We supply tools to drywall contractors, whose crews still need two or three people to hold plasterboard against a ceiling.
We want a hand-operated drywall panel hoist that lets one person lift, place and fix a sheet.

1. It carries one sheet, 2,440 to 4,880 mm long, 1,220 mm wide, at least 12.5 mm thick and up to 68 kg.
2. It raises the sheet to ceilings of up to 3.0 m and holds it at any height with hands off.
3. One person loads it. The sheet's lower edge goes no higher than 1,050 mm above the floor, with the sheet leaning at least 55° from level; the hoist then brings it level.
4. The longest sheet overhangs its end supports by no more than 1.2 m.
5. Hand force stays within 150 N throughout the lift, level or tilted.
6. It rolls by hand with the sheet on. On a level floor it neither tips nor rolls away while being loaded.
7. It weighs no more than 45 kg and comes apart without tools into units no longer than 1.4 m, for a van.
8. Nothing stands above the sheet's face once it is against the ceiling.
9. It works in plaster dust and is stored in damp, unheated rooms.
10. Lifting gear follows the machinery rules: ropes break at no less than 5 times their working pull, chains at 4 times.
11. We expect to sell 3,000 a year, at a factory cost of no more than 240 euros.
12. The maker is a general metal fabricator with sawing, turning, milling, laser cutting, stamping, press brakes to 1.25 m, tube bending, welding and painting. Outside suppliers offer castings, forgings, extrusions, spinnings, springs, plating, and plastic and rubber mouldings.

---

## One sheet in two postures

A 68 kg sheet weighs 670 N. The cradle and the moving masts add roughly 0.2 kN, so the lifting pull is about 0.9 kN.

Level, the sheet's centre can lie almost over the mast. While it is being loaded it stands upright about 420 mm to one side, which bends everything below by 670 N x 0.42 m = 281 N·m. That second case governs the masts, the base and the hooks.

## Three metres out of a short package

The cradle's bearing surface lies 135 mm above the mast's top, and the mast's foot 56 mm above the floor. Two sections at the 1.4 m packing limit would reach 56 + 2,800 + 135 = 2,991 mm with no overlap left, so two are not enough.

A two-stage scissor could reach the height. Starting at 15°, though, it needs a closing force of 2 x 0.9 / tan 15° = 6.7 kN, against 0.9 kN for a rope.

I choose three telescoping sections of 1,219 mm, which fit the press brakes. Strokes of 820 and 810 mm bring the bearing surface to 3,060 mm and leave overlaps of 379 and 409 mm. Strokes 150 mm longer each would reach 3,360 mm, but with so little overlap the masts bind harder when the cradle is tilted. Loading is done with the masts down, but even at full height that moment would put only about 281 / 0.379 = 0.74 kN on each end of the shorter overlap.

## Masts that let the rope in

The rope has to reach the inner sections, so each mast is one 2.5 mm strip folded into a triangle with a slot along its front. The triangles cannot turn inside one another, and folding lets me set 1 mm of play a face, which stock tube sizes would not.

Aluminium extrusions of the same section would save about 8 kg. They would also flex three times as much and need three dies and dearer metal. The cost target decides for mild steel.

The 3.2 mm rope, galvanised and of aircraft grade, runs over a pulley on the outer mast, under and over two on the centre mast, and down to the top mast's foot. The top mast rises first, then picks up the centre mast at a stop. The pulleys run on bought bushes.

## A large wheel instead of gears

The rope winds at a radius of 24.6 mm and the handle turns at 228 mm, on the rim itself: 0.9 kN x 24.6 / 228 = 97 N before friction. The rim's ends are coped to the handle's boss, which closes the ring. One turn lifts 155 mm, so the full stroke takes about 10.5 turns. With two more that always stay on, at 3.36 mm a turn, they take up 12.5 x 3.36 = 42 mm of a hub 49 mm wide; on a second layer of rope the force would rise by 12%. A 4:1 geared winch would need about 42 turns, plus gears and guards.

A ratchet holds only tooth by tooth, and its pawl must be freed under load. I use a cam inside a drum. Its friction block touches the drum slightly beside the line through the cam's pin, at 12°, so a drum that tries to run back wedges it. This needs a friction of tan 12° = 0.21, or about 0.24 once the parts give; the phenolic block offers about 0.4. Lifting an arm frees it for lowering.

The wheel sits on a leaning post that folds in toward the mast. A slotted bar with a drop lock holds the post out as a strut against the rope.

## Loading low, lifting level

A cradle that stayed level would be 1,430 mm up at its lowest, well over the loading limit. It therefore tilts by 63°, which brings the hooks down to about 930 mm. The hinge is 116 mm to one side of the mast and the beam 98 mm back from it, so the level beam lies only 18 mm off the mast's axis. A sprung latch shuts over a stud when the cradle comes level.

The hooks are 10 mm S355 rod. Each sits in a clamp that rocks by 9° against a spring, so the ceiling pushes the hook's bow down to 10 mm above the crossarm, below the face of a 12.5 mm sheet.

Two outriggers carry the sheet's ends. End to end in the 1,140 mm beam, each could be only 570 mm long and would fall out before reaching its 838 mm setting. Side by side, each is 1,201 mm long and keeps 317 mm inside. At full reach the supports stand 2,870 mm apart.

## Three castors and a folding base

Four castors would leave one hanging on a rough floor; three always touch. One leg is fixed and two swing. In the loading case the two front castors can carry hoist and sheet, about 560 N each. With the castor trailing outward this acts 764 mm from the hinge, whose pins are 150 mm apart: 560 x 764 / 150 = 2.9 kN in the leg's tubes. Tie arms run to a yoke on the fixed leg, so one sprung pin locks both legs open or folded. A swinging backstop rests on the floor and keeps the hoist from rolling back.

## Making 3,000 a year

Masts and most plates are laser-cut, and folded where needed, which takes no dedicated tools and asks for one thickness a piece and holes clear of the bends. Lugs, sockets and lock brackets, at 6,000 a year or more, are stamped. The masts' backs are folded last, with the punch through the slot. Beam, crossarms and post are sawn from stock tube, the outriggers from tube rolled to size. The leg tubes have pressed ends, which replace separate hinge fittings. Pulleys and lock pins are turned, and the wheel's cup and drum are spun. End caps and handle are moulded, with draft.

Welded units, except the hooks, are powder-coated, with bores and threads masked; loose steel pieces are mostly zinc-plated. Castors, 6202 bearings, bushes, rope, clevis pins and screws are bought.

## Order of assembly

Units are welded and coated first; the yoke goes on its tube before that is welded in. Then:

- Legs, ties and castors go on the base.
- The masts are nested, and the pulleys and both stop screws fitted.
- Brake, bar and wheel go on the post, and the post on the frame. The rope's plain end is moored in the wheel with a clip.
- The head is hinged to the cradle and the outriggers are added; the hooks go on the crossarms.

The user sets the frame on the base, drops in the cradle and snaps on the crossarms.

## Check against the brief

1. Sheet: its size is met: the end supports stand 1,194 to 2,870 mm apart for 2,440 to 4,880 mm, and hooks and crossarms span about 1,020 mm of the 1,220 mm width; the 68 kg are to be load-tested. Hooks of 8 mm rod would reach an estimated 320 MPa with the sheet upright, against a yield of 355. The machinery rules test hand-operated gear at 1.5 times its load, so the hooks are 10 mm rod: 1.5 x 320 x 0.8³ = 246 MPa, and about 3% more for the thicker rod's wider bend. The head's 22 mm post fails that test: 1.5 x 281 N·m on its 1,045 mm³ makes 403 MPa, above yield. It must grow to about 25 mm, for 275 MPa; the room for that in its socket is to be worked out.
2. Height: met, 3,060 mm. Hands-off holding: missed until a pawl backs the brake. The brake must stay dry, and a block with its crown worn flat needs a friction of about 0.35 and must be renewed. A pawl, lifted together with the brake's arm, must catch the wheel if the block slips; it bears no load until then, and winding up a little frees it. Its teeth, its spring and its link to the arm are to be worked out, and the holding is to be tested.
3. Loading: height and lean met, 930 mm and 63°; bringing the sheet level is missed in part. In the last part of its swing the loaded cradle pulls toward level with up to about 140 N at the sheet's edge and must be guided by hand. A damper at the hinge must slow it; its force and its mounts are to be worked out.
4. Overhang: met, 1,005 mm.
5. Hand force: missed in part. It is about 110 N level. Tilted near full height, the masts bind. With strokes 150 mm longer each, a second layer of rope and the handle inside the rim, at 208.5 mm, I estimate 160 N greased and 200 N or more dry. The longer overlaps leave 135 + (160 - 135) x 259 / 409 = 151 N greased and 135 + (200 - 135) x 259 / 409 = 176 N dry. One layer of rope and the handle on the rim bring these to 151 x 24.6 / 27.6 x 208.5 / 228 = 123 N and 176 x 24.6 / 27.6 x 208.5 / 228 = 143 N. Greased, that is within the limit; dry, 143 N is the least. Plastic slide pads must keep it there once the grease is gone; how they fit into the masts' 1 mm of play is to be worked out, and the force is to be tested. The rope leads onto the hub at up to about 2°, so that it lies in one layer is to be tested too.
6. Stability: missed in part, and to be tested. The factor against tipping is only about 1.4 with a sheet upright and the front castors trailing inward. Longer swinging legs, to be worked out, must let it bear 1.5 times the load too. The backstop must be down. Rolling with the sheet on: the castors bear it, at about 57 kg each of their 100; the push it takes is to be tested.
7. Mass: missed, at an estimated 46.8 kg. Masts of 2 mm sheet must save about 2.4 kg, and a beam and post of 1.5 mm wall another 1.1 kg. That makes 43.3 kg and leaves 1.7 kg for what the other changes add, at a guess 1.1 kg; their strength, and the mass added elsewhere, are to be worked out. Length: met; the longest unit is the frame, at 1,262 mm. Taking apart: met; frame and cradle lift out and the crossarms unsnap, all by hand.
8. Clear face: met as drawn, but only just: with the clamp rocked right to its stop, the hook lies 2.5 mm below it. An error of 0.3 mm at the hook's tail moves the bow by 0.3 x 206 / 26 = 2.4 mm, so the clamp must rock further, by an angle to be worked out from the tolerances. The 10 mm rod doesn't narrow this gap: against 8 mm rod its radius is 1 mm more, but its middle lies 1 mm lower under the crossarm.
9. Dust and damp: coatings are chosen for it, to be tested; the brake's limit stands.
10. Rope: met by the rope itself; its ends are to be pull-tested. With the cradle tilted near full height and the masts dry, friction raises the pull to about 143 x 228 / 24.6 = 1.33 kN, so rope and ends must break at 5 x 1.33 = 6.7 kN or more. Plain rope of 3.2 mm, at an estimated six times the level pull, or 5.4 kN, would miss this. Aircraft-grade 7 x 19 rope of the same size breaks at about 8.9 kN, which is 8.9 / 1.33 = 6.7 times the pull.
11. Cost: not costed; that must be done, against the 240 euros, before release. Folded mild steel, stock tube, pressed tube ends and the ungeared winch serve it.
12. Shop: met except for the outriggers' tube; every other process is in-house or on the suppliers' list. Steel tube rolled to 18 x 39 mm is on neither, so a tube mill must be found or a stock size fitted in.

The model that follows doesn't yet have the pawl, the damper, the slide pads, the longer legs, the thicker head post, the clamps' wider rock, or the thinner masts, beam and post. I won't release it before they are all in and the tests are passed.

design.py (build123d, millimetres) builds the pieces and their assembly, and ends with product, the parts list, where each made piece names the folder of its shop programs. Its other words: bodies: what moves as one, the first standing still; joins: how the copies of a body hold; joints: a tree, each at 0 in the pose drawn; stops: copies that meet at the end of a range; loops: pins that close a linkage; couples: gears, screws, belts and cables; followers: pushed along until they touch; springs: their two ends; cables: drawn only; order: each copy with the way it comes from, and how far; show: about six seconds of the product at work; carries: the load of its use; yearly: how many are made in a year; spec: the ratings, loads, sizes and flows of such a product. Part 1 of 3:

FILE: design.py
"""Drywall panel hoist: folding tripod, three-stage cable mast, braked hand winch and tilting cradle."""
import math

from build123d import *


def sin(angle):
    return math.sin(math.radians(angle))


def cos(angle):
    return math.cos(math.radians(angle))


def tan(angle):
    return math.tan(math.radians(angle))


def polar(radius, angle):
    return Vector(radius * cos(angle), radius * sin(angle))


PLAY = 0.5  # between painted faces that slide
PIN_D, PIN_HOLE, CROSS_HOLE, PIN_END = 8, 8.5, 2, 3.5  # ISO 2341 clevis pins, ISO 1234 split pins
M6_HOLE, M6_PIVOT = 6.6, 6.5
AXLE_D, AXLE_HOLE, AXLE_HEAD_D, AXLE_HEAD_H = 12, 12.5, 18, 3

# Masts: nested triangles, slotted at the front. A "face" is the distance from the axis to the outside.
MAST_L, FOOT_Z = 1219, 56
MAST_T, MAST_PLAY = 2.5, 1
OUTER_FACE, OUTER_SLOT = 24.5, 26
CENTRE_FACE, CENTRE_SLOT = OUTER_FACE - MAST_T - MAST_PLAY, 14.5
TOP_FACE, TOP_SLOT = CENTRE_FACE - MAST_T - MAST_PLAY, 17
TOP_STROKE, CENTRE_STROKE = 820, 810
TOP_OUT, TOP_LOW = 316, 1295  # how far the top mast is out; its top when lowered
BRIDGE_L, POST_SOCKET_L = 85, 80
ANCHOR_Z, ANCHOR_T, ANCHOR_Y, DOG_W, DOG_T, DOG_L = 45, 5, -3, 8, 4, 60  # above the top mast's foot
BUSH_D, BUSH_L, BUSH_WASHER_T, SHANK_D = 20, 12, 1.5, 5.5
STOP_BLOCK_T, FOOT_STOP_UP, BACK_FLANK = 5, 10, 150  # a screw in this flank keeps the centre mast in the frame
COVER_T, COVER_R, COVER_HALF, COVER_TOP = 1.5, 5.5, 28.5, 1240
CABLE_D, PULLEY_D, PULLEY_W, PULLEY_BORE, GROOVE_D = 3.2, 44, 8.5, 10, 4  # the bore is H7, for a wrapped bush 8 x 10 x 8
PULLEY_RIM_W, PULLEY_HUB_D, PULLEY_BUSH_L = 5.6, 20, 8
CHEEK_T, CHEEK_GAP, CHEEK_HALF = 2.5, 9.5, 30
POCKET_Z0, POCKET_Z1, POCKET_BACK, POCKET_NOSE, POCKET_SLOPE = 1015, 1188, -60, -112, 28
OUTER_PULLEY, BAR_PIN = Vector(0, -85, 1129), Vector(0, -92, 1072)
UPPER_PULLEY = Vector(0, -31, TOP_LOW - BRIDGE_L - CHEEK_HALF)
LOWER_PULLEY = Vector(0, -41, 255)
KEEPER_PIVOT, KEEPER_T, KEEPER_W, KEEPER_CRANK = Vector(28, -46, 1225), 4, 16, 12.5

# Base
UPRIGHT_T, UPRIGHT_TOP, NOSE_Y, NOSE_HALF, WING_ANGLE, WING_L, FOOT_T = 5, 256, -75.5, 16.5, 20, 43, 5
SADDLE_T, SADDLE_Z, SADDLE_L, SADDLE_WING = 3, UPRIGHT_TOP - 25, 88, 54.85
LUG_T, LUG_W, LUG_L, LUG_AT, LUG_GAP = 5, 26, 28, 20, 4.5
UPPER_D, LOWER_D, TIE_D = 28, 25, 18
TUBE_WALL, VENT_D, VENT_AT = 1.5, 3, 45
PLUG_D, PLUG_AT = 6, 75  # the upper tubes' vents are plugged
FLAT_L, FLAT_END, BLADE_L = 35, 12, 6  # a pressed flat, its end past the pin, the upright flat at the castor
UPPER_Z, LOWER_Z, LOWER_SLOPE, LOWER_LEVEL, LOWER_RISE, LOWER_R = 208, 81.5, 8.5, 100, 83.5, 100
LEG_L, LEG_ANGLE, LEG_FOLDED, CENTRE_LEG_L = 722, 29, -84, 837
WEB_AT, WEB_W, TIE_AT, TIE_STUD_D, TIE_STUD_HOLE = 520, 25, 285, 12, 7
ROD_D, ROD_Z, ROD_SLOPE = 10, 67, 6.5
SLEEVE_D, SLEEVE_WALL, SLEEVE_L = 18, 3.7, 87
CASTOR_D, CASTOR_W, CASTOR_H, CASTOR_TRAIL, CASTOR_HEAD = 120, 32, 145, 42, 60
YOKE_Y, YOKE_D, YOKE_WALL, YOKE_L, YOKE_FRONT, YOKE_T = -203, 34, 2.5, 75, 14, 5  # YOKE_Y: the lock pin
YOKE_EAR, YOKE_SCREW_X = Vector(35, 31), 12
RING_D, RING_R, RING_BAR_T, YOKE_PIN_L = 6, 21, 3, 38
LOCK_HOLE, LOCK_PULL, LOCK_SPRING_L = 8.5, 10, 17
BACKSTOP_Y, BACKSTOP_X, BACKSTOP_TUBE_D, BACKSTOP_TUBE_L, BACKSTOP_AXLE_L, BACKSTOP_TAIL = -110, 23, 16, 34, 62, 22
BACKSTOP_BITE = 8  # how far its legs wedge on from the floor, until they meet the foot plate
BACKSTOP_KNEE, BACKSTOP_SHIN, BACKSTOP_SPLAY, ROD_R, TIP_D, TIP_L = 28, 62, 22, 15, 15, 18

# Winch. Its pieces lie along their z, which is the product's x.
PIVOT, PIVOT_D, PIVOT_L, EAR_T, EAR_W, EAR_AT = Vector(0, -92, 290), 20, 136, 5, 30, 14
POST_X, POST_D, POST_L, POST_STUB, POST_LEAN, POST_FOLD = -48, 35, 924, 5, 28, 21
GRIP_L, GRIP_D, GRIP_END = 156, 48, 5
SHAFT_UP, SHAFT_OUT, STUD_UP, STUD_D = 722, 110, 646, 20  # along the post, and ahead of it
BRACKET_X, BRACKET_T, CREASE_OUT = -69, 5, 48  # BRACKET_X: the face toward the wheel
BAR_T, BAR_W, BAR_SLOT, BAR_PLAY, BAR_WASHER_D, BAR_WASHER_T = 5, 44, 16, 0.3, 30, 3
LOCK_REACH, LOCK_UNDERCUT, STOP_PIN_D, STOP_PIN_R, STOP_PIN_HOLE = 44, 6, 5, 18, 11  # the hook that locks the bar
WHEEL_X, RIM_R, RIM_D, RIM_WALL, SPOKE_D, SPOKE_ANGLE = 45, 228, 19, 1.5, 12, 43
HUB_D, HUB_X0, HUB_X1, SPIGOT_D, SPIGOT_L, HUB_BORE = 46, -21, 28, 42, 5, 25  # wide enough for one layer of cable
CUP_D, CUP_L, CUP_T, DRUM_D, DRUM_L, DRUM_T, PAN_R, PAN_HOLE = 115, 37, 2.5, 125, 36, 3, 6, SPIGOT_D + 0.1
FENDER_D, FENDER_T = 30, 2.5  # ISO 7093 M10 washer
CABLE_HOLES, MOORING_R = (4, 6), 32
BEARING_D, BEARING_W, SEAT_D, BEARING_FLOAT = 35, 11, 34.98, 0.4  # bearings 6202 in N7 seats; one stands off its shoulder
SHAFT_D, JOURNAL_D, SHAFT_THREAD_L, SPACER_D, SPACER_BORE = 28, 14.98, 17.5, 20, 16
HANDLE_D, HANDLE_L, HANDLE_WALL, HANDLE_RECESS, HANDLE_BORE, HANDLE_BOSS_D, HANDLE_BOSS_L = 34, 133, 2.5, 16, 10.6, 20, 20
HANDLE_GAP, HANDLE_NECKS = 9, (16, 111)  # the gap takes the jam nut and its spanner
CAM_R, CAM_PIN_ANGLE, CAM_PIN_D, CAM_LEAD = 28, 241, 16, 14  # the lining lies CAM_LEAD beside the pin and wedges at 12 degrees
CAM_L, CAM_HOLE, CAM_BACK, CAM_LIP, LINING_W, LINING_L, LINING_T = 25, 12, 10.5, 2, 23, 22, 7.5
LINING_CROWN_R, LINING_PRESS = 35, 0.04  # the spring and the wedge press the lining into the drum
ARM_D, ARM_X, ARM_KNEE, ARM_ANGLE, ARM_ROOT, ARM_BEND, ARM_L, ARM_SLEEVE_L = 8, -63, Vector(-62, 17), 127, 92, 47, 110, 90
EYE_D, EYE_AT, SPRING_BOLT = 2.5, 5, polar(40, 320)  # the brake spring hooks through the arm and round a bolt

# Cradle. Its origin is the hinge pin; it is drawn level and then tilted.
SWIVEL, TILT, HINGE = -11, 63, Vector(0, 116, 22.5)  # HINGE: from the top mast's top
HEAD_W, HEAD_H, HEAD_WALL, HEAD_FRONT, HEAD_REAR = 50, 25, 3, -23, 15
HEAD_POST_D, HEAD_POST_IN, COLLAR_D = 22, 80, 30
PAD_W, PAD_L, PAD_T, PAD_Y = 40, 35, 8, 32  # the cradle comes level on this rubber pad
LATCH_Y, LATCH_T, LATCH_GAP, LATCH_KNEE, LATCH_LIP, LATCH_FLARE = -15, 2.5, 0.8, 45, 15, 40
LATCH_STUD_D, LATCH_STUD_L, LATCH_STUD_Z, LATCH_HOLE = 10, 27, 31.5, 16
COIL_WIRE, COIL_R, COIL_PITCH, COIL_X, COIL_LEGS, COIL_TURNS, COIL_RISE = 1.2, 4, 1.3, 13, (20, 14), 6, 14.5  # the latch's spring
BEAM_L, BEAM, BEAM_WALL, BEAM_Y = 1140, 45, 2, -98
DIVIDER_T, PLUG_WELD_D, PLUG_WELD_X = 1.5, 6, 260  # it parts the beam into a lane for each outrigger
BOX_W, BOX_T, BOX_FRONT, BOX_REAR, BOX_BOTTOM, BOX_HOLE_Z = 58, 3, -120, 30, -57, -22
BOX_LIP = -6  # the front of the box's floor; it carries the tilt stop, and the sides are welded along all of it
STOP_T, STOP_SCREW_X, STOP_SCREW_Y, GUSSET_L, GUSSET_SLOPE = 4, 13, 6, 92, 36
CROSSARM_X, CROSSARM_L, SQUARE, SQUARE_WALL = 519, 900, 38, 1.5
SOCKET_L, SOCKET_T, SOCKET_HALF, SOCKET_TAPER, TAPER_T, TAPER_PLAY = 104, 2, 27, 8, 4, 0.4
TAB_T, TAB_W, LIP_W, LIP_H, LIP_AHEAD = 0.6, 24, 12, 5, 2.5  # the crossarm's catch
CAP_WALL, CAP_L = 2, 24
OUTRIGGER_W, OUTRIGGER_H, OUTRIGGER_TAIL, TIP_X, TIP_TUBE_L, TIP_BLOCK_T = 18, 39, 15, 597, 112, 10
OUTRIGGER_SETTINGS, SETTING_HOLE, LOCK_X, LOCK_BRACKET_T = (0, 533, 838), 10, 555, 2
HOOK_Y, HOOK_D, HOOK_HALF, HOOK_L, HOOK_H, HOOK_TAIL, HOOK_R = 376, 10, 34, 206, 72, 26, 15  # HOOK_Y: from the beam
CLAMP_T, CLAMP_W, CLAMP_R, CLAMP_TIP, CLAMP_FRONT, CLAMP_SCREW, CLAMP_GAP = 3, 38, 6, -100, -92.5, 22, 1
CLAMP_GIVE, CLAMP_HOLE, TAB_PILOT, TAB_SPACER_L = 9, 10, 3.7, 5.5  # the clamp rocks on its tip, against a spring in the crossarm
HOOK_SPRING_D, HOOK_SPRING_WIRE, HOOK_SPRING_L, SEAT_T, SEAT_BOSS_D = 30, 2, 32.5, 2, 21


def wing(along, out):
    """A point beside the upright's wing: along it from the nose's corner, and out from its face."""
    return Vector(NOSE_HALF, NOSE_Y) + polar(along, 90 - WING_ANGLE) + polar(out, -WING_ANGLE)


def turned(point, angle):
    """A point turned about x."""
    return Vector(point).rotate(Axis.X, angle)


LEG_HINGE = wing(LUG_AT, LUG_L)
UPPER_FLAT_Z, LOWER_FLAT_Z = UPPER_Z + UPPER_D / 2 - TUBE_WALL, LOWER_Z - LOWER_D / 2 + TUBE_WALL
LEG_TUBE_L = FLAT_END + LEG_L - SLEEVE_D / 2
SLIDE_TUBE_L = CENTRE_LEG_L + NOSE_Y - SLEEVE_D / 2
YOKE_UNDER, RING_Z = -YOKE_D / 2 - YOKE_T, YOKE_D / 2 + LOCK_PULL + RING_D / 2 - RING_R
TIE_Z = UPPER_Z + YOKE_UNDER - 0.3 - TUBE_WALL
TIE_FROM, TIE_TO = YOKE_EAR + (0, YOKE_Y), LEG_HINGE + polar(TIE_AT, LEG_ANGLE)
TIE_L = (TIE_TO - TIE_FROM).length
TIE_FOLDED = LEG_HINGE + polar(TIE_AT, LEG_FOLDED)
YOKE_TRAVEL = TIE_FROM.Y - TIE_FOLDED.Y + math.sqrt(TIE_L**2 - (TIE_FOLDED.X - TIE_FROM.X) ** 2)
BACKSTOP_Z = ROD_Z + (NOSE_Y - BACKSTOP_Y) * tan(ROD_SLOPE) + (ROD_D + BACKSTOP_TUBE_D) / 2 / cos(ROD_SLOPE)
BACKSTOP_REACH = BACKSTOP_KNEE + BACKSTOP_SHIN * cos(BACKSTOP_SPLAY)
BACKSTOP_LEAN = math.degrees(math.acos((BACKSTOP_Z - TIP_D / 2) / math.hypot(BACKSTOP_REACH, ROD_D)) - math.atan(ROD_D / BACKSTOP_REACH))
STOP_SCREW_Z = TOP_LOW - MAST_L + DOG_L + TOP_STROKE + 3
PIVOT_GRIP = PIVOT_L + 2 * (PLAY + EAR_T)
SHAFT = PIVOT + turned((0, -SHAFT_OUT, SHAFT_UP), POST_LEAN)
STUD = PIVOT + turned((0, 0, STUD_UP), POST_LEAN)
BAR_L = (STUD - BAR_PIN).length
BAR_FOLDED = (PIVOT + turned((0, 0, STUD_UP), POST_LEAN - POST_FOLD) - BAR_PIN).length
LOCK_OPEN = 2 * math.degrees(math.asin((STOP_PIN_HOLE - STOP_PIN_D) / 2 / STOP_PIN_R))
SPACER_L = HUB_X1 - HUB_X0 + 2 * (SPIGOT_L - BEARING_W) + BEARING_FLOAT
CAM_PIN, CAM_X, LINING_R = polar(CAM_R, CAM_PIN_ANGLE), ARM_X + ARM_D / 2, DRUM_D / 2 - DRUM_T + LINING_PRESS
SPRING_SEAT = ARM_KNEE - polar(ARM_ROOT - EYE_AT, ARM_ANGLE)
BRAKE_SPRING_L = (SPRING_BOLT - SPRING_SEAT).length
HEM_R = TAPER_T / 2 + TAPER_PLAY
BEAM_Z = HEAD_H / 2 + PAD_T + BOX_T
SOCKET_Z = BEAM_Z + BEAM
CROSSARM_Z = SOCKET_Z + SOCKET_T + TAPER_PLAY + TAPER_T
STOP_FRONT = (HEAD_H / 2 + BOX_BOTTOM * cos(TILT)) / sin(TILT)  # the edge that meets the head
COIL_WRAP = 360 * COIL_TURNS - COIL_RISE
HOOK_RISE = math.degrees(math.asin(CLAMP_T / HOOK_TAIL))
LOCK_BRACKET_H = LOCK_SPRING_L + 1.7 + LOCK_BRACKET_T

UP, DOWN = (Align.CENTER, Align.CENTER, Align.MIN), (Align.CENTER, Align.CENTER, Align.MAX)
ALONG_X, ALONG_Y = Plane.YZ.location, Rot(-90, 0, 0)  # these lay a piece's z along x and y


# ---- Stock shapes and features


def hole(d, at, along=(0, 0, 1), depth=400):
    """Drills the piece that is being built, half the depth each way."""
    with Locations(Plane(origin=at, z_dir=along)):
        Cylinder(d / 2, depth, mode=Mode.SUBTRACT)


def round_stock(d, length, wall=None, start=0, end=0):
    """Rod or tube along z, with its ends mitred about y."""
    with BuildPart() as stock:
        with BuildSketch(Plane.XY.offset(-d)):
            Circle(d / 2)
            if wall:
                Circle(d / 2 - wall, mode=Mode.SUBTRACT)
        extrude(amount=length + 2 * d)
        split(bisect_by=Plane((0, 0, 0), z_dir=(-sin(start), 0, cos(start))))
        split(bisect_by=Plane((0, 0, length), z_dir=(sin(end), 0, -cos(end))))
    return stock.part


def box_stock(w, h, wall, length):
    """Rectangular tube along z."""
    with BuildPart() as stock:
        with BuildSketch():
            RectangleRounded(w, h, wall + 1)
            RectangleRounded(w - 2 * wall, h - 2 * wall, 1, mode=Mode.SUBTRACT)
        extrude(amount=length)
    return stock.part


def outline(corners, radius=0):
    with BuildSketch() as shape:
        with BuildLine():
            Polyline(*corners, close=True)
        make_face()
        if radius:
            fillet(shape.vertices(), radius)
    return shape.sketch


def plate(shape, thickness, holes=()):
    """A flat blank on z = 0, with holes as (d, centre)."""
    with BuildPart() as blank:
        extrude(shape, amount=thickness, dir=(0, 0, 1))
        for d, centre in holes:
            hole(d, centre)
    return blank.part


def folded(corners, thickness, radius=None):
    """The section of a folded sheet, from its middle line; the inside radius is a thickness unless given."""
    with BuildSketch() as section:
        with BuildLine():
            FilletPolyline(*corners, radius=(radius or thickness) + thickness / 2)
        trace(line_width=thickness)
    return section.sketch


def bent(d, corners, radius):
    """A bent rod, from the corners of its centre line."""
    with BuildPart() as rod:
        with BuildLine() as path:
            FilletPolyline(*corners, radius=radius)
        with BuildSketch(Plane(corners[0], z_dir=Vector(corners[1]) - Vector(corners[0]))):
            Circle(d / 2)
        sweep(path=path.line)
    return rod.part


def lathed(profile):
    """A round piece on z, from its (radius, z) corners."""
    with BuildPart() as piece:
        with BuildSketch(Plane.XZ):
            add(outline(profile))
        revolve(axis=Axis.Z)
    return piece.part


def pressed_end(d, flat, shift=0):
    """A tube's end at x = 0, pressed shut, and its run back to round."""
    wide, run = math.pi * (d - TUBE_WALL) / 2 + TUBE_WALL, 1.2 * d
    with BuildPart() as end:
        for mode, wall in ((Mode.ADD, 0), (Mode.SUBTRACT, TUBE_WALL)):
            with BuildSketch(Plane.YZ.offset(flat)), Locations((0, shift)):
                Rectangle(wide - 2 * wall, 2 * TUBE_WALL - 1.9 * wall)
            with BuildSketch(Plane.YZ.offset(flat + run)):
                with BuildLine():
                    for corner in range(45, 360, 90):
                        CenterArc((0, 0), d / 2 - wall, corner, 90)
                make_face()
            loft(mode=mode)
        with Locations((flat / 2, 0, shift)):
            Box(flat, wide, 2 * TUBE_WALL)
    return end.part


def leg_tube(d, first, last, rise=0):
    """The round length of a leg's tube, along x between its pressed ends."""
    with BuildPart() as tube:
        with BuildLine() as path:
            if rise:
                knees = Vector(LOWER_LEVEL, 0), Vector(LOWER_LEVEL + rise / tan(LOWER_SLOPE), 0, rise)
                level, slope = (turned(polar(LOWER_R * tan(LOWER_SLOPE / 2), angle), 90) for angle in (0, LOWER_SLOPE))
                Line((first, 0), knees[0] - level)
                TangentArc(knees[0] - level, knees[0] + slope, tangent=level)
                Line(knees[0] + slope, knees[1] - slope)
                TangentArc(knees[1] - slope, knees[1] + level, tangent=slope)
                Line(knees[1] + level, (last, 0, rise))
            else:
                Line((first, 0), (last, 0))
        with BuildSketch(Plane.YZ.offset(first)):
            Circle(d / 2)
            Circle(d / 2 - TUBE_WALL, mode=Mode.SUBTRACT)
        sweep(path=path.line)
    return tube.part


# ---- Base


def wing_section(out, length, thickness, radius):
    corner, end = wing(-out * tan(45 - WING_ANGLE / 2), out), wing(length, out)
    return folded([(-end.X, end.Y), (-corner.X, corner.Y), corner, end], thickness, radius)


def make_upright():
    return plate(wing_section(-UPRIGHT_T / 2, WING_L, UPRIGHT_T, UPRIGHT_T), UPRIGHT_TOP - FOOT_Z)


def make_foot_plate():
    """The masts stand on it, and its heel keeps them against the upright. Its toe stops the backstop short of upright."""
    heel, lean = 2 * (OUTER_FACE - MAST_T) + PLAY, BACKSTOP_LEAN - BACKSTOP_BITE
    toe = BACKSTOP_Y - (BACKSTOP_Z - FOOT_Z) * tan(lean) - ROD_D / 2 / cos(lean)
    with BuildPart() as foot:
        with BuildSketch(Plane.YZ):
            add(folded([(toe, -FOOT_T / 2), (heel + 8.5, -FOOT_T / 2), (heel + FOOT_T / 2, 25)], FOOT_T))
        extrude(amount=40, both=True)
        half = [(BACKSTOP_X + 7, toe), (36, -30), (36, -15), (12, heel - 12), (12, heel + 15)]
        extrude(outline(half + [(-x, y) for x, y in reversed(half)]), amount=40, both=True, mode=Mode.INTERSECT)
    return foot.part


def make_lug():
    with BuildSketch() as shape:
        Circle(LUG_W / 2)
        Rectangle(LUG_L, LUG_W, align=(Align.MAX, Align.CENTER))
    return plate(shape.sketch, LUG_T, [(PIN_HOLE, (0, 0))])


def make_slide_tube():
    with BuildPart() as tube:
        add(leg_tube(UPPER_D, 0, SLIDE_TUBE_L - BLADE_L - 1.2 * UPPER_D))
        add(Pos(SLIDE_TUBE_L) * Rot(90, 180, 0) * pressed_end(UPPER_D, BLADE_L))
        for travel in (0, YOKE_TRAVEL):  # the yoke locks open and folded
            hole(LOCK_HOLE, (NOSE_Y - YOKE_Y + travel, 0, -UPPER_D / 2), depth=10)
    return tube.part


def make_leg_rod():
    return round_stock(ROD_D, SLIDE_TUBE_L / cos(ROD_SLOPE), None, ROD_SLOPE, ROD_SLOPE)


def make_castor_sleeve():
    return round_stock(SLEEVE_D, SLEEVE_L, SLEEVE_WALL)

def outer_leg_tube(d, shift, rise, vent_d, vent_x):
    with BuildPart() as tube:
        add(leg_tube(d, FLAT_L + 1.2 * d, LEG_TUBE_L - BLADE_L - 1.2 * d, rise))
        add(pressed_end(d, FLAT_L, shift))
        add(Pos(LEG_TUBE_L, 0, rise) * Rot(90, 180, 0) * pressed_end(d, BLADE_L))
        hole(PIN_HOLE, (FLAT_END, 0, 0))
        hole(vent_d, (vent_x, 0, rise - d / 2), depth=8)
    return tube.part


def make_upper_tube():
    return outer_leg_tube(UPPER_D, UPPER_FLAT_Z - UPPER_Z, 0, PLUG_D, PLUG_AT)


def make_lower_tube():
    return outer_leg_tube(LOWER_D, LOWER_FLAT_Z - LOWER_Z, LOWER_RISE, VENT_D, LEG_TUBE_L - VENT_AT)


def make_leg_web():
    under = LOWER_Z + (WEB_AT + FLAT_END - LOWER_LEVEL) * tan(LOWER_SLOPE) + LOWER_D / 2 / cos(LOWER_SLOPE)
    height, half = UPPER_Z - UPPER_D / 2 - under, WEB_W / 2
    return plate(outline([(-half, 0), (-half, -height - half * tan(LOWER_SLOPE)), (half, -height + half * tan(LOWER_SLOPE)), (half, 0)]), 5)


TIE_SHOULDER = UPPER_Z - UPPER_D / 2 - TIE_Z - TUBE_WALL - 0.3
TIE_STUD_PROFILE = [(0, 16), (PIN_D / 2 - 1, 16), (PIN_D / 2, 15), (PIN_D / 2, 0), (TIE_STUD_D / 2, 0), (TIE_STUD_D / 2, -TIE_SHOULDER), (0, -TIE_SHOULDER)]


def make_tie_stud():
    with BuildPart() as stud:
        add(lathed(TIE_STUD_PROFILE))
        hole(CROSS_HOLE, (0, 0, TIE_STUD_HOLE), (0, 1, 0))
    return stud.part

def make_tie_arm():
    length, first = TIE_L + 2 * FLAT_END, FLAT_L + 1.2 * TIE_D
    with BuildPart() as arm:
        add(leg_tube(TIE_D, first, length - first))
        with Locations(Pos(), Pos(length) * Rot(0, 0, 180)):
            add(pressed_end(TIE_D, FLAT_L))
        for x in (FLAT_END, FLAT_END + TIE_L):
            hole(PIN_HOLE, (x, 0, 0))
        hole(VENT_D, (length / 2, 0, -TIE_D / 2), depth=8)
    return arm.part


def make_yoke_sleeve():
    with BuildPart() as sleeve:
        add(round_stock(YOKE_D, YOKE_L, YOKE_WALL))
        hole(LOCK_HOLE, (0, YOKE_D / 2, YOKE_FRONT), (0, 1, 0), 12)
    return sleeve.part


def make_yoke_plate():
    with BuildSketch() as shape:
        with Locations((0, YOKE_EAR.Y)):
            SlotCenterToCenter(2 * YOKE_EAR.X, 24)
        with Locations((0, 9)):
            RectangleRounded(2 * RING_R - RING_D - 1, 40, 4)
    pins = [(d, (s * x, y)) for s in (-1, 1) for d, x, y in ((PIN_HOLE, YOKE_EAR.X, YOKE_EAR.Y), (5, YOKE_SCREW_X, 0))]
    return plate(shape.sketch, YOKE_T, [(LOCK_HOLE, (0, 0)), *pins])


def make_yoke_ring():
    """Pressed down, it draws the lock pin out of the slide tube."""
    with BuildPart() as ring:
        with BuildLine(Plane.XZ) as path:
            Line((RING_R, YOKE_UNDER), (RING_R, RING_Z))
            CenterArc((0, RING_Z), RING_R, 0, 180)
            Line((-RING_R, RING_Z), (-RING_R, YOKE_UNDER))
        with BuildSketch(Plane((RING_R, 0, YOKE_UNDER))):
            Circle(RING_D / 2)
        sweep(path=path.line)
    return ring.part


def make_ring_bar():
    notches = [(10.8, (s * YOKE_SCREW_X, 0)) for s in (-1, 1)]
    return plate(RectangleRounded(2 * RING_R + 12, 20, 4), RING_BAR_T, [(PIN_D + 0.2, (0, 0)), *notches])


def make_yoke_pin():
    with BuildPart() as pin:
        Cylinder(PIN_D / 2, YOKE_PIN_L, align=DOWN)
        chamfer(pin.edges().sort_by(Axis.Z)[-1], 1)
    return pin.part


def make_spring_plate():
    return plate(RectangleRounded(2 * YOKE_SCREW_X + 14, 18, 4), 3, [(LOCK_HOLE, (0, 0)), (5.5, (YOKE_SCREW_X, 0)), (5.5, (-YOKE_SCREW_X, 0))])


def make_lock_spring():
    return round_stock(12.5, LOCK_SPRING_L, 1)


def make_backstop_tube():
    return round_stock(BACKSTOP_TUBE_D, BACKSTOP_TUBE_L, 2.5)


def make_backstop_axle():
    """The legs lie across its ends, and are welded from outside, clear of the tube."""
    return round_stock(ROD_D, BACKSTOP_AXLE_L)


def make_backstop_leg():
    toe = (BACKSTOP_SHIN * sin(BACKSTOP_SPLAY), 0, -BACKSTOP_REACH)
    return bent(ROD_D, [(0, 0, BACKSTOP_TAIL), (0, 0, -BACKSTOP_KNEE), toe], ROD_R)


def make_backstop_tip():
    with BuildPart() as tip:
        Sphere(TIP_D / 2)
        Cylinder(TIP_D / 2 - 1, TIP_L - TIP_D / 2, align=DOWN)
        Cylinder(ROD_D / 2 - 0.2, TIP_L, align=DOWN, mode=Mode.SUBTRACT)
    return tip.part


# ---- Masts


def mast(face, slot):
    """One strip, folded to a triangle that is open at the front."""
    middle = face - MAST_T / 2
    lip, corner = slot / 2, middle * tan(60)
    return plate(folded([(lip, -middle), (corner, -middle), (0, 2 * middle), (-corner, -middle), (-lip, -middle)], MAST_T), MAST_L)


def make_outer_mast():
    with BuildPart() as outer:
        add(mast(OUTER_FACE, OUTER_SLOT))
        hole(M6_HOLE, polar(OUTER_FACE, BACK_FLANK) + (0, 0, FOOT_STOP_UP), polar(1, BACK_FLANK), 10)
    return outer.part


def make_centre_mast():
    """The notch in its foot lands on the outer mast's stop screw."""
    with BuildPart() as centre:
        add(mast(CENTRE_FACE, CENTRE_SLOT))
        with Locations(Rot(0, 0, BACK_FLANK) * Pos(CENTRE_FACE)):
            Box(10, 12, FOOT_STOP_UP + 3, align=UP, mode=Mode.SUBTRACT)
    return centre.part


def make_top_mast():
    return mast(TOP_FACE, TOP_SLOT)


def make_cable_cover():
    inside = -OUTER_FACE - COVER_HALF * tan(60)
    edge = Vector(COVER_HALF, -OUTER_FACE) + polar(COVER_T / 2, -30)
    jamb = Vector(CENTRE_SLOT / 2, inside + CENTRE_SLOT / 2 * tan(60))
    window = [jamb, jamb + polar(25, -30)]
    with BuildPart() as cover:
        extrude(folded([(-edge.X, edge.Y), (0, inside - COVER_T), edge], COVER_T, COVER_R), amount=COVER_TOP - FOOT_Z, dir=(0, 0, 1))
        with BuildSketch(Plane.XY.offset(POCKET_Z0 - FOOT_Z)):
            add(outline(window + [(-p.X, p.Y) for p in reversed(window)]))
        extrude(amount=POCKET_Z1 - POCKET_Z0, dir=(0, 0, 1), mode=Mode.SUBTRACT)
    return cover.part


def make_saddle():
    """Hooks over the upright when the frame is set on the base."""
    return plate(wing_section(PLAY + SADDLE_T / 2, SADDLE_WING, SADDLE_T, 2 * SADDLE_T), SADDLE_L)


def make_pivot_ear():
    root, x = wing(EAR_AT, PLAY + SADDLE_T) + (EAR_T / 2 * tan(WING_ANGLE), 0), PIVOT_L / 2 + PLAY + EAR_T / 2
    with BuildPart() as ear:
        extrude(folded([root, (x, root.Y), (x, PIVOT.Y - EAR_W / 2)], EAR_T), amount=EAR_W / 2, both=True)
        fillet(ear.edges().filter_by(Axis.X).group_by(Axis.Y)[0], 12)
        hole(AXLE_HOLE, (x, PIVOT.Y, 0), (1, 0, 0))
    return ear.part


def make_ear_gusset():
    corner = wing(EAR_AT + EAR_T / 2 / cos(WING_ANGLE), PLAY + SADDLE_T)
    return plate(outline([corner, (PIVOT_L / 2 - EAR_T, corner.Y), wing(SADDLE_WING - 3.5, PLAY + SADDLE_T)], 1.5), 4)


def make_pocket_cheek():
    stop = LOWER_PULLEY.Z + CHEEK_HALF + CENTRE_STROKE  # the tongue that stops the centre mast
    eave = POCKET_Z1 - (POCKET_BACK - 10 - POCKET_NOSE) * tan(POCKET_SLOPE)
    corners = [(POCKET_BACK, POCKET_Z0), (POCKET_BACK, stop), (-49, stop), (-49, stop + 30), (POCKET_BACK, stop + 40), (POCKET_BACK, POCKET_Z1),
               (POCKET_BACK - 10, POCKET_Z1), (POCKET_NOSE, eave), (POCKET_NOSE, POCKET_Z0 + 10), (POCKET_BACK - 10, POCKET_Z0)]
    return plate(Pos(0, -POCKET_Z0) * outline(corners, 1.5), CHEEK_T, [(PIN_HOLE, (p.Y, p.Z - POCKET_Z0)) for p in (OUTER_PULLEY, BAR_PIN)])


def make_pocket_roof():
    return plate(Rectangle(CHEEK_GAP, CHEEK_T), 44)


def make_keeper_boss():
    with BuildPart() as boss:
        face = COVER_HALF + COVER_T / cos(30) + (KEEPER_PIVOT.Y + OUTER_FACE) * tan(30)
        add(round_stock(14, KEEPER_PIVOT.X - face, None, 0, -30))
        hole(6, (0, 0, 0))
    return boss.part


def make_mast_keeper():
    """The retaining hook: it swings up over the lowered top mast, which is then cranked up behind its nose."""
    tooth, half = KEEPER_PIVOT.Z - TOP_LOW - 7, KEEPER_W / 2
    end, nose = tooth - KEEPER_W, MAST_T - TOP_FACE - KEEPER_PIVOT.Y + 1
    with BuildPart() as keeper:
        path = [(0, half), (0, -20), (-KEEPER_CRANK, -20 - KEEPER_CRANK / tan(30)), (-KEEPER_CRANK, end)]
        extrude(folded(path, KEEPER_T), amount=40, both=True)
        with BuildSketch(Plane.YZ):
            add(outline([(half, -half), (half, half), (tooth, half), (tooth, nose), (tooth + 5, nose), (tooth + 5, nose + 6), (end, nose + 6), (end, -half)], 2))
        extrude(amount=40, both=True, mode=Mode.INTERSECT)
        hole(M6_PIVOT, (0, 0, 0), (1, 0, 0))
    return keeper.part


PULLEY_FACE = [(0, PULLEY_W / 2), (PULLEY_HUB_D / 2, PULLEY_W / 2), (PULLEY_D / 2, PULLEY_RIM_W / 2)]


def make_pulley():
    """Its faces taper to a narrow rim, so that the lower one runs in between the pocket's cheeks wherever the mast's play leaves it."""
    with BuildPart() as pulley:
        with BuildSketch(Plane.XZ):
            add(outline(PULLEY_FACE + [(r, -z) for r, z in reversed(PULLEY_FACE)]))
            with Locations((PULLEY_D / 2, 0)):
                SlotCenterToCenter(GROOVE_D, GROOVE_D, mode=Mode.SUBTRACT)
        revolve(axis=Axis.Z)
        hole(PULLEY_BORE, (0, 0, 0))
    return pulley.part


def cheek(front, back, pulley):
    return plate(outline([(front, -CHEEK_HALF), (back, -CHEEK_HALF), (back, CHEEK_HALF), (front, CHEEK_HALF)], 1.5), CHEEK_T, [(PIN_HOLE, (pulley.Y, 0))])


def make_upper_cheek():  # reaches into the top mast's slot, where the bridge lands on it
    return cheek(-45, -14, UPPER_PULLEY)


def make_lower_cheek():
    return cheek(-57, MAST_T - CENTRE_FACE, LOWER_PULLEY)


def make_stop_block():
    return plate(Rectangle(CENTRE_SLOT, 40), STOP_BLOCK_T, [(6, (0, 0))])


def make_bridge():
    return plate(Rectangle(TOP_SLOT, BRIDGE_L), MAST_T)


def make_post_socket():
    return round_stock(2 * (TOP_FACE - MAST_T), POST_SOCKET_L, 3.7)


def make_stop_dog():  # meets the stop screw and takes the centre mast along
    return plate(Rectangle(DOG_W, DOG_T), DOG_L)


def make_anchor():  # takes the cable's end
    inside = TOP_FACE - MAST_T - 0.03
    half = [((2 * inside - y) * tan(30), y) for y in (DOG_T - TOP_FACE, 18)]
    return plate(outline(half + [(-x, y) for x, y in reversed(half)], 2), ANCHOR_T, [(8, (0, ANCHOR_Y))])


def make_anchor_bush():  # cushions the cable's end
    bore = SHANK_D / 2 - 0.2
    return lathed([(bore, 0), (BUSH_D / 2, 0), (BUSH_D / 2, BUSH_L), (4.15, BUSH_L), (4.15, BUSH_L + ANCHOR_T), (bore, BUSH_L + ANCHOR_T)])


# ---- Winch


def make_post():
    """Its foot stays open, as a drain."""
    with BuildPart() as post:
        add(Pos(0, 0, -POST_STUB) * round_stock(POST_D, POST_STUB + POST_L, 2))
        hole(PIVOT_D, (0, 0, 0), (1, 0, 0))
        hole(STUD_D, (POST_D / 2, 0, STUD_UP), (1, 0, 0), POST_D)
    return post.part


def make_pivot_tube():
    return round_stock(PIVOT_D, PIVOT_L, 3.7)


def make_post_gusset():
    return plate(outline([(0, 0), (72, 0), (72, 4), (4, 50), (0, 50)], 1.5), 3)


def headed_rod(grip):
    """It stands out of its grip far enough for a push-on cap."""
    with BuildPart() as rod:
        Cylinder(AXLE_D / 2, grip + 6, align=DOWN)
        Cylinder(AXLE_HEAD_D / 2, AXLE_HEAD_H, align=UP)
    return rod.part


def make_post_axle():
    return headed_rod(PIVOT_GRIP)


def make_winch_bracket():
    crease = Vector(BRACKET_X - BRACKET_T / 2, -CREASE_OUT)
    foot = Vector(POST_X, 0) - (Vector(POST_X, 0) - crease).normalized() * POST_D / 2
    with BuildPart() as bracket:
        extrude(folded([(crease.X, -SHAFT_OUT - 60), crease, foot], BRACKET_T, 2 * BRACKET_T), amount=150, both=True)
        with BuildSketch(Plane.YZ), Locations((-SHAFT_OUT, 0)):
            add(outline([(120, 50), (-16, 50), (-46, 16), (-46, -45), (50, -135), (120, -135)], 6))
        extrude(amount=100, both=True, mode=Mode.INTERSECT)
        for d, at in ((SHAFT_D + 0.2, Vector()), (CAM_PIN_D + 0.2, CAM_PIN), (6, SPRING_BOLT)):
            hole(d, turned((BRACKET_X, at.X, at.Y), -POST_LEAN) - (0, SHAFT_OUT, 0), (1, 0, 0), 20)
    return bracket.part


STUD_SHOULDER, STUD_NECK_L, STUD_THREAD_L = -BAR_T / 2 - BAR_PLAY, BAR_T + 2 * BAR_PLAY, 13  # the bar slides on the neck
STUD_PROFILE = [(0, 20), (3, 20), (4, 19), (4, STUD_NECK_L), (BAR_SLOT / 2 - BAR_PLAY, STUD_NECK_L), (BAR_SLOT / 2 - BAR_PLAY, 0), (STUD_D / 2, 0),
                (STUD_D / 2, POST_X + 8 - STUD_SHOULDER), (0, POST_X + 8 - STUD_SHOULDER)]


def make_lock_stud():
    return lathed(STUD_PROFILE)


def make_bar_washer():
    return plate(Circle(BAR_WASHER_D / 2), BAR_WASHER_T, [(8.4, (0, 0))])


def make_slide_bar():
    pivot = Vector(BAR_L + LOCK_REACH, 0)
    with BuildSketch() as shape:
        SlotCenterPoint(pivot / 2, pivot, BAR_W)
        SlotCenterPoint(((BAR_L + BAR_FOLDED) / 2, 0), (BAR_L, 0), BAR_SLOT, mode=Mode.SUBTRACT)
    stop = pivot - polar(STOP_PIN_R * cos(LOCK_OPEN / 2), LOCK_OPEN / 2)  # the lock's stop pin swings in this hole
    return plate(shape.sketch, BAR_T, [(PIN_HOLE, (0, 0)), (PIN_HOLE, pivot), (STOP_PIN_HOLE, stop)])


def make_bar_lock():
    """As the post swings out, the stud lifts its ramp; it then drops behind the stud by its own weight and makes the bar a strut."""
    seat = polar(STUD_D / 2 + PLAY, -LOCK_UNDERCUT) + (LOCK_REACH, 0)
    tip, throat = seat - polar(6, 90 - LOCK_UNDERCUT), seat + polar(13, 90 - LOCK_UNDERCUT)
    corners = [(-14, -13), (14, -13), (LOCK_REACH - STUD_D / 2, throat.Y), throat, tip, tip + (5, 0), (88, 15), (88, 20), (62, 31), (26, 31), (-14, 13)]
    return plate(outline(corners, 1.5), BAR_T, [(PIN_HOLE, (0, 0)), (STOP_PIN_D, (STOP_PIN_R, 0))])


def make_grip():
    bore, end = POST_D / 2 - 0.5, GRIP_L - GRIP_END
    with BuildPart() as grip:
        with BuildSketch(Plane.XZ):
            with BuildLine():
                ThreePointArc((20, GRIP_L - 16), (GRIP_D / 2, GRIP_L - 7), (19, GRIP_L))
                Polyline((19, GRIP_L), (4, GRIP_L), (4, end), (bore, end), (bore, 0), (20, 0), (20, 22))
                ThreePointArc((20, 22), (GRIP_D / 2, 82), (20, GRIP_L - 16))
            make_face()
        revolve(axis=Axis.Z)
    return grip.part


def make_rim():
    """Its ends are coped to the handle's boss, which closes the ring."""
    with BuildPart() as rim:
        with BuildSketch(Plane.XZ), Locations((RIM_R, 0)):
            Circle(RIM_D / 2)
            Circle(RIM_D / 2 - RIM_WALL, mode=Mode.SUBTRACT)
        revolve(axis=Axis.Z)
        hole(VENT_D, (0, RIM_R - RIM_D / 2, 0), (0, 1, 0), 8)
        hole(HANDLE_BOSS_D, polar(RIM_R, HANDLE_TURN))
    return rim.part


def make_spoke():
    return round_stock(SPOKE_D, RIM_R - RIM_D / 2 - CUP_D / 2 - 0.1)


def pan(d, depth, thickness):
    with BuildPart() as shell:
        Cylinder(d / 2, depth, align=UP)
        fillet(shell.edges().sort_by(Axis.Z)[0], PAN_R + thickness)
        offset(amount=-thickness, openings=shell.faces().sort_by(Axis.Z)[-1])
        hole(PAN_HOLE, (0, 0, 0))
    return shell.part


def make_wheel_cup():
    with BuildPart() as cup:
        add(pan(CUP_D, CUP_L, CUP_T))
        hole(CABLE_HOLES[0], polar(MOORING_R, 90))  # the cable is moored behind this hole
        hole(CABLE_HOLES[1], polar(CUP_D / 2, 160) + (0, 0, CUP_L / 2), polar(1, 160), 20)
    return cup.part


def make_brake_drum():
    return pan(DRUM_D, DRUM_L, DRUM_T)


def make_hub():
    with BuildPart() as hub:
        Cylinder(HUB_D / 2, HUB_X1 - HUB_X0)
        Cylinder(SPIGOT_D / 2, HUB_X1 - HUB_X0 + 2 * SPIGOT_L)
        hole(HUB_BORE, (0, 0, 0))
        for s in (-1, 1):
            hole(SEAT_D, (0, 0, s * ((HUB_X1 - HUB_X0) / 2 + SPIGOT_L)), depth=2 * BEARING_W)
    return hub.part


def make_bearing_spacer():
    return round_stock(SPACER_D, SPACER_L, (SPACER_D - SPACER_BORE) / 2)


SHAFT_ROOT, SHOULDER, JOURNAL_END = BRACKET_X - BRACKET_T - 3, HUB_X0 - SPIGOT_L, HUB_X1 + SPIGOT_L - 1
SHAFT_END = JOURNAL_END + 20

SHAFT_PROFILE = [(0, SHAFT_END), (5, SHAFT_END), (6, SHAFT_END - 1), (6, JOURNAL_END), (JOURNAL_D / 2, JOURNAL_END), (JOURNAL_D / 2, SHOULDER),
                 (10, SHOULDER), (10, SHOULDER - 4), (SHAFT_D / 2, SHOULDER - 4), (SHAFT_D / 2, SHAFT_ROOT), (0, SHAFT_ROOT)]


def make_winch_shaft():  # also the brake cam's stop
    return lathed(SHAFT_PROFILE)


def make_handle_boss():
    return round_stock(HANDLE_BOSS_D, HANDLE_BOSS_L, (HANDLE_BOSS_D - 10) / 2)


def make_handle():  # hollow; it runs on the bolt with its floor and with a washer in its mouth
    floor, roof, r, bore, mouth = HANDLE_L - HANDLE_RECESS, HANDLE_L - HANDLE_WALL, HANDLE_D / 2, HANDLE_BORE / 2, FENDER_D / 2 + 0.05
    outside = [(r, 0.5), (r, HANDLE_L - 2.5), (r - 2, HANDLE_L - 0.5), (9, HANDLE_L), (8.8, floor), (bore, floor)]
    inside = [(bore, floor - HANDLE_WALL), (11.2, floor - HANDLE_WALL), (11.4, roof), (13.2, roof), (14.4, FENDER_T), (mouth, FENDER_T), (mouth, 0)]
    with BuildPart() as handle:
        add(lathed(outside + inside))
        with Locations(*[(0, 0, z) for z in HANDLE_NECKS]):
            Torus(r + 11, 12, mode=Mode.SUBTRACT)
    return handle.part


CAM_CLIP_X, CAM_JOURNAL = CAM_X + CAM_L + 0.3, CAM_HOLE / 2 - 0.05
CAM_PIN_PROFILE = [(0, CAM_CLIP_X + 4), (5, CAM_CLIP_X + 4), (CAM_JOURNAL, CAM_CLIP_X + 3), (CAM_JOURNAL, CAM_CLIP_X + 1.15), (4.5, CAM_CLIP_X + 1.15),
                   (4.5, CAM_CLIP_X), (CAM_JOURNAL, CAM_CLIP_X), (CAM_JOURNAL, CAM_X - 0.3), (CAM_PIN_D / 2, CAM_X - 0.3), (CAM_PIN_D / 2, SHAFT_ROOT), (0, SHAFT_ROOT)]


def make_cam_pin():  # grooved for a DIN 6799 clip
    return lathed(CAM_PIN_PROFILE)

def make_brake_cam():
    """About the drum's axis. Two lips key the lining; even bare they are too long to pass dead centre. Lifted, its back meets the shaft."""
    pin, floor, jaw = polar(CAM_R, CAM_LEAD), LINING_R - LINING_T, LINING_W / 2 + 0.1
    back, lip = pin.X - CAM_BACK, [(floor, jaw), (floor + CAM_LIP, jaw), (floor + CAM_LIP, jaw + 4)]
    corners = [*lip, (pin.X, pin.Y + 13), (back, pin.Y + 8), (back, -10), *[(x, -y) for x, y in reversed(lip)]]
    return plate(outline(corners), CAM_L, [(CAM_HOLE, pin)])


def make_brake_lining():
    """Its face is crowned, so that it rolls on the drum and keeps its wedge angle as the drum gives."""
    with BuildPart() as lining:
        with BuildSketch():
            RectangleRounded(LINING_W, LINING_L, 1)
        extrude(amount=LINING_T + 1, taper=1)
        with Locations(Pos(0, 0, LINING_T - LINING_CROWN_R) * ALONG_Y):
            Cylinder(LINING_CROWN_R, 2 * LINING_L, mode=Mode.INTERSECT)
    return lining.part


def make_brake_arm():
    with BuildPart() as arm:
        add(bent(ARM_D, [(-ARM_ROOT, 0, 0), (0, 0, 0), polar(ARM_L, ARM_BEND)], ROD_R))
        hole(EYE_D, (EYE_AT - ARM_ROOT, 0, 0))
    return arm.part


def make_arm_sleeve():
    with BuildPart() as sleeve:
        Cylinder(ARM_D / 2 + 2, ARM_SLEEVE_L + 4, align=UP)
        fillet(sleeve.edges().sort_by(Axis.Z)[-1], 4)
        Cylinder(ARM_D / 2 - 0.15, ARM_SLEEVE_L, align=UP, mode=Mode.SUBTRACT)
    return sleeve.part


def make_brake_spring():
    return round_stock(10, BRAKE_SPRING_L - 9.5, 1)


# ---- Head and cradle


def make_head():
    """Along z from its front end; x is up."""
    length = HINGE.Y + HEAD_REAR - HEAD_FRONT
    with BuildPart() as head:
        add(box_stock(HEAD_H, HEAD_W, HEAD_WALL, length + 20))
        split(bisect_by=Plane((0, 0, length), z_dir=(-cos(TILT), 0, -sin(TILT))))
        hole(AXLE_HOLE, (0, 0, HINGE.Y - HEAD_FRONT), (0, 1, 0))
        hole(M6_PIVOT, (0, 0, LATCH_Y - HEAD_FRONT), (0, 1, 0))
        hole(HEAD_POST_D, (0, 0, -HEAD_FRONT), (1, 0, 0))
    return head.part


def make_head_post():
    """Its top stops the cradle once the pad is squeezed to half."""
    with BuildPart() as post:
        Cylinder(HEAD_POST_D / 2, HEAD_POST_IN + HINGE.Z + (HEAD_H + PAD_T) / 2, align=UP)
        chamfer(post.edges().sort_by(Axis.Z)[0], 2)
    return post.part


def make_head_collar():
    return round_stock(COLLAR_D, HINGE.Z - HEAD_H / 2, 3.8)


def make_hinge_pin():
    return headed_rod(BOX_W)


def make_tilt_pad():
    return plate(RectangleRounded(PAD_W, PAD_L, 3), PAD_T)


def make_latch():
    """The stud comes down on its lip and pushes it open; the spring then shuts it over the stud."""
    side, front = HEAD_W / 2 + 0.7 + LATCH_T / 2, HEAD_FRONT - LATCH_Y - LATCH_GAP - LATCH_T / 2
    foot, half = COIL_R + COIL_WIRE / 2, [(40, -9), (40, 17), (19, 17), (19, LATCH_KNEE)]
    with BuildPart() as latch:
        with BuildSketch(Plane.XY.offset(-8)):
            add(folded([(-side, 8), (-side, front), (side, front), (side, 8)], LATCH_T))
        extrude(amount=LATCH_KNEE + 8, dir=(0, 0, 1))
        with BuildSketch(Plane.XZ):
            add(outline(half + [(-x, z) for x, z in reversed(half)]))
        extrude(amount=30, both=True, mode=Mode.INTERSECT)
        with BuildSketch(Plane.YZ):
            add(outline([(-20, foot), (-6, foot), (-6, -5), (-3.5, -7.5), (4, -7.5), (7.5, -4), (7.5, 12), (2, 17), (2, 60), (-20, 60)]))
        extrude(amount=40, both=True, mode=Mode.INTERSECT)
        with BuildSketch(Plane.YZ):
            with BuildLine():
                bend = CenterArc((front - 1.5 * LATCH_T, LATCH_KNEE), 1.5 * LATCH_T, 0, LATCH_FLARE)
                Line(bend @ 1, bend @ 1 + bend % 1 * LATCH_LIP)
            trace(line_width=LATCH_T)
        extrude(amount=19, both=True)
        fillet(latch.edges().filter_by(lambda edge: abs(edge.length - LATCH_T) < 0.01).sort_by(Axis.Z)[-2:], 6)
        hole(M6_PIVOT, (0, 0, 0), (1, 0, 0))
        hole(LATCH_HOLE, (0, front, LATCH_STUD_Z + 0.5), (0, 1, 0))
    return latch.part


def make_latch_spring():
    """On the latch's bolt: one leg lies under the head's roof, the other under the latch."""
    with BuildPart() as spring:
        with BuildLine() as path:
            coil = Helix(COIL_PITCH, COIL_PITCH * COIL_WRAP / 360, COIL_R)
            for end, leg, turn in ((0, -COIL_LEGS[0], 90), (1, COIL_LEGS[1], 90 - COIL_RISE)):
                root = Spline(coil @ end, coil @ end + polar(leg / 8, turn), tangents=(coil % end * leg, polar(leg, turn)))
                Line(root @ 1, coil @ end + polar(leg, turn))
        with BuildSketch(Plane((COIL_R, -COIL_LEGS[0], 0), z_dir=(0, 1, 0))):
            Circle(COIL_WIRE / 2)
        sweep(path=path.wire())
    return spring.part


def make_latch_stud():
    return round_stock(LATCH_STUD_D, LATCH_STUD_L)


def make_beam():
    with BuildPart() as beam:
        add(Pos(0, 0, -BEAM_L / 2) * box_stock(BEAM, BEAM, BEAM_WALL, BEAM_L))
        for s in (-1, 1):
            hole(LOCK_HOLE, (s * BEAM / 2, 0, s * LOCK_X), (1, 0, 0), 10)
            hole(PLUG_WELD_D, (0, BEAM / 2, s * PLUG_WELD_X), (0, 1, 0), 10)
    return beam.part


def make_divider():
    """Welded at both mouths of the beam, and through two holes in its top."""
    return plate(Rectangle(BEAM_L, BEAM - 2 * BEAM_WALL - PLAY), DIVIDER_T)


def make_box_side():
    corners = [(BOX_FRONT, BEAM_Z), (BOX_FRONT, 2), (BOX_LIP, BOX_BOTTOM), (BOX_REAR, BOX_BOTTOM), (BOX_REAR, BEAM_Z)]
    return plate(outline(corners, 2 * BOX_T), BOX_T, [(AXLE_HOLE, (0, 0)), (8, (0, BOX_HOLE_Z))])


def make_centre_box():
    top, back, bottom = BEAM_Z - BOX_T / 2, BOX_REAR - BOX_T / 2, BOX_BOTTOM + BOX_T / 2
    with BuildPart() as box:
        with BuildSketch(Plane.YZ):
            add(folded([(BOX_FRONT, top), (back, top), (back, bottom), (BOX_LIP, bottom)], BOX_T))
        extrude(amount=BOX_W / 2 - BOX_T, both=True)
        for s in (-1, 1):
            hole(M6_HOLE, (s * STOP_SCREW_X, STOP_SCREW_Y, bottom), depth=10)
    return box.part


def make_stop_plate():
    half = BOX_W / 2 - BOX_T
    return plate(outline([(-half, STOP_FRONT), (half, STOP_FRONT), (half, 18), (-half, 18)], 2), STOP_T, [(M6_HOLE, (s * STOP_SCREW_X, STOP_SCREW_Y)) for s in (-1, 1)])


def make_beam_gusset():
    return plate(outline([(0, 0), (GUSSET_L, 0), (GUSSET_L, 3), (3, GUSSET_L), (0, GUSSET_L)], 1.5), 3)


def taper(half, radius=0):
    """The wedge that a crossarm's plate and its socket share."""
    front = half + SOCKET_L * tan(SOCKET_TAPER)
    return outline([(-front, -SOCKET_L / 2), (front, -SOCKET_L / 2), (half, SOCKET_L / 2), (-half, SOCKET_L / 2)], radius)


def make_socket():
    edge = Vector(SOCKET_HALF, SOCKET_L / 2)
    with BuildPart() as socket:
        with BuildSketch(Plane(edge, x_dir=polar(1, SOCKET_TAPER), z_dir=polar(1, SOCKET_TAPER - 90))):
            with BuildLine():
                hem = CenterArc((0, SOCKET_T + HEM_R), HEM_R + SOCKET_T / 2, -90, 180)
                Line(hem @ 1, hem @ 1 - (6, 0))
            trace(line_width=SOCKET_T)
        extrude(amount=SOCKET_L / cos(SOCKET_TAPER), dir=polar(1, SOCKET_TAPER - 90))
        mirror(about=Plane.YZ)
        with BuildSketch():
            add(taper(SOCKET_HALF))
            with Locations((0, -SOCKET_L / 2)):
                RectangleRounded(TAB_W, 14, 2)
                Rectangle(LIP_W + 2, LIP_AHEAD + TAB_T + 0.3, align=(Align.CENTER, Align.MAX), mode=Mode.SUBTRACT)
        extrude(amount=SOCKET_T, dir=(0, 0, 1))
    return socket.part


def make_spring_tab():
    """Its lip snaps up through the socket's slot, ahead of the crossarm's plate; pushed down by its end, it lets go.
    It is spot-welded 24 behind the lip."""
    radius, knee = 4 * TAB_T, Vector(-14, -TAB_T / 2)
    with BuildPart() as tab:
        with BuildSketch(Plane.YZ):
            add(folded([(28, knee.Y), knee, knee + polar(10, 225)], TAB_T, radius))
        extrude(amount=TAB_W / 2, both=True)
        with Locations((0, radius - LIP_AHEAD)):
            Box(LIP_W + 2, LIP_H + 5, 2, align=(Align.CENTER, Align.MAX, Align.CENTER), mode=Mode.SUBTRACT)
        with BuildSketch(Plane.YZ):
            with BuildLine():
                bend = CenterArc((radius - LIP_AHEAD, radius), radius + TAB_T / 2, 270, -90)
                Line(bend @ 1, bend @ 1 + (0, LIP_H - radius))
            trace(line_width=TAB_T)
        extrude(amount=LIP_W / 2, both=True)
    return tab.part


def make_lock_bracket():
    half, top = 11 + LOCK_BRACKET_T / 2, LOCK_BRACKET_H - LOCK_BRACKET_T / 2
    with BuildPart() as bracket:
        with BuildSketch(Plane.XZ):
            add(folded([(-half, 0), (-half, top), (half, top), (half, 0)], LOCK_BRACKET_T))
        extrude(amount=11, both=True)
        hole(LOCK_HOLE, (0, 0, 0))
    return bracket.part
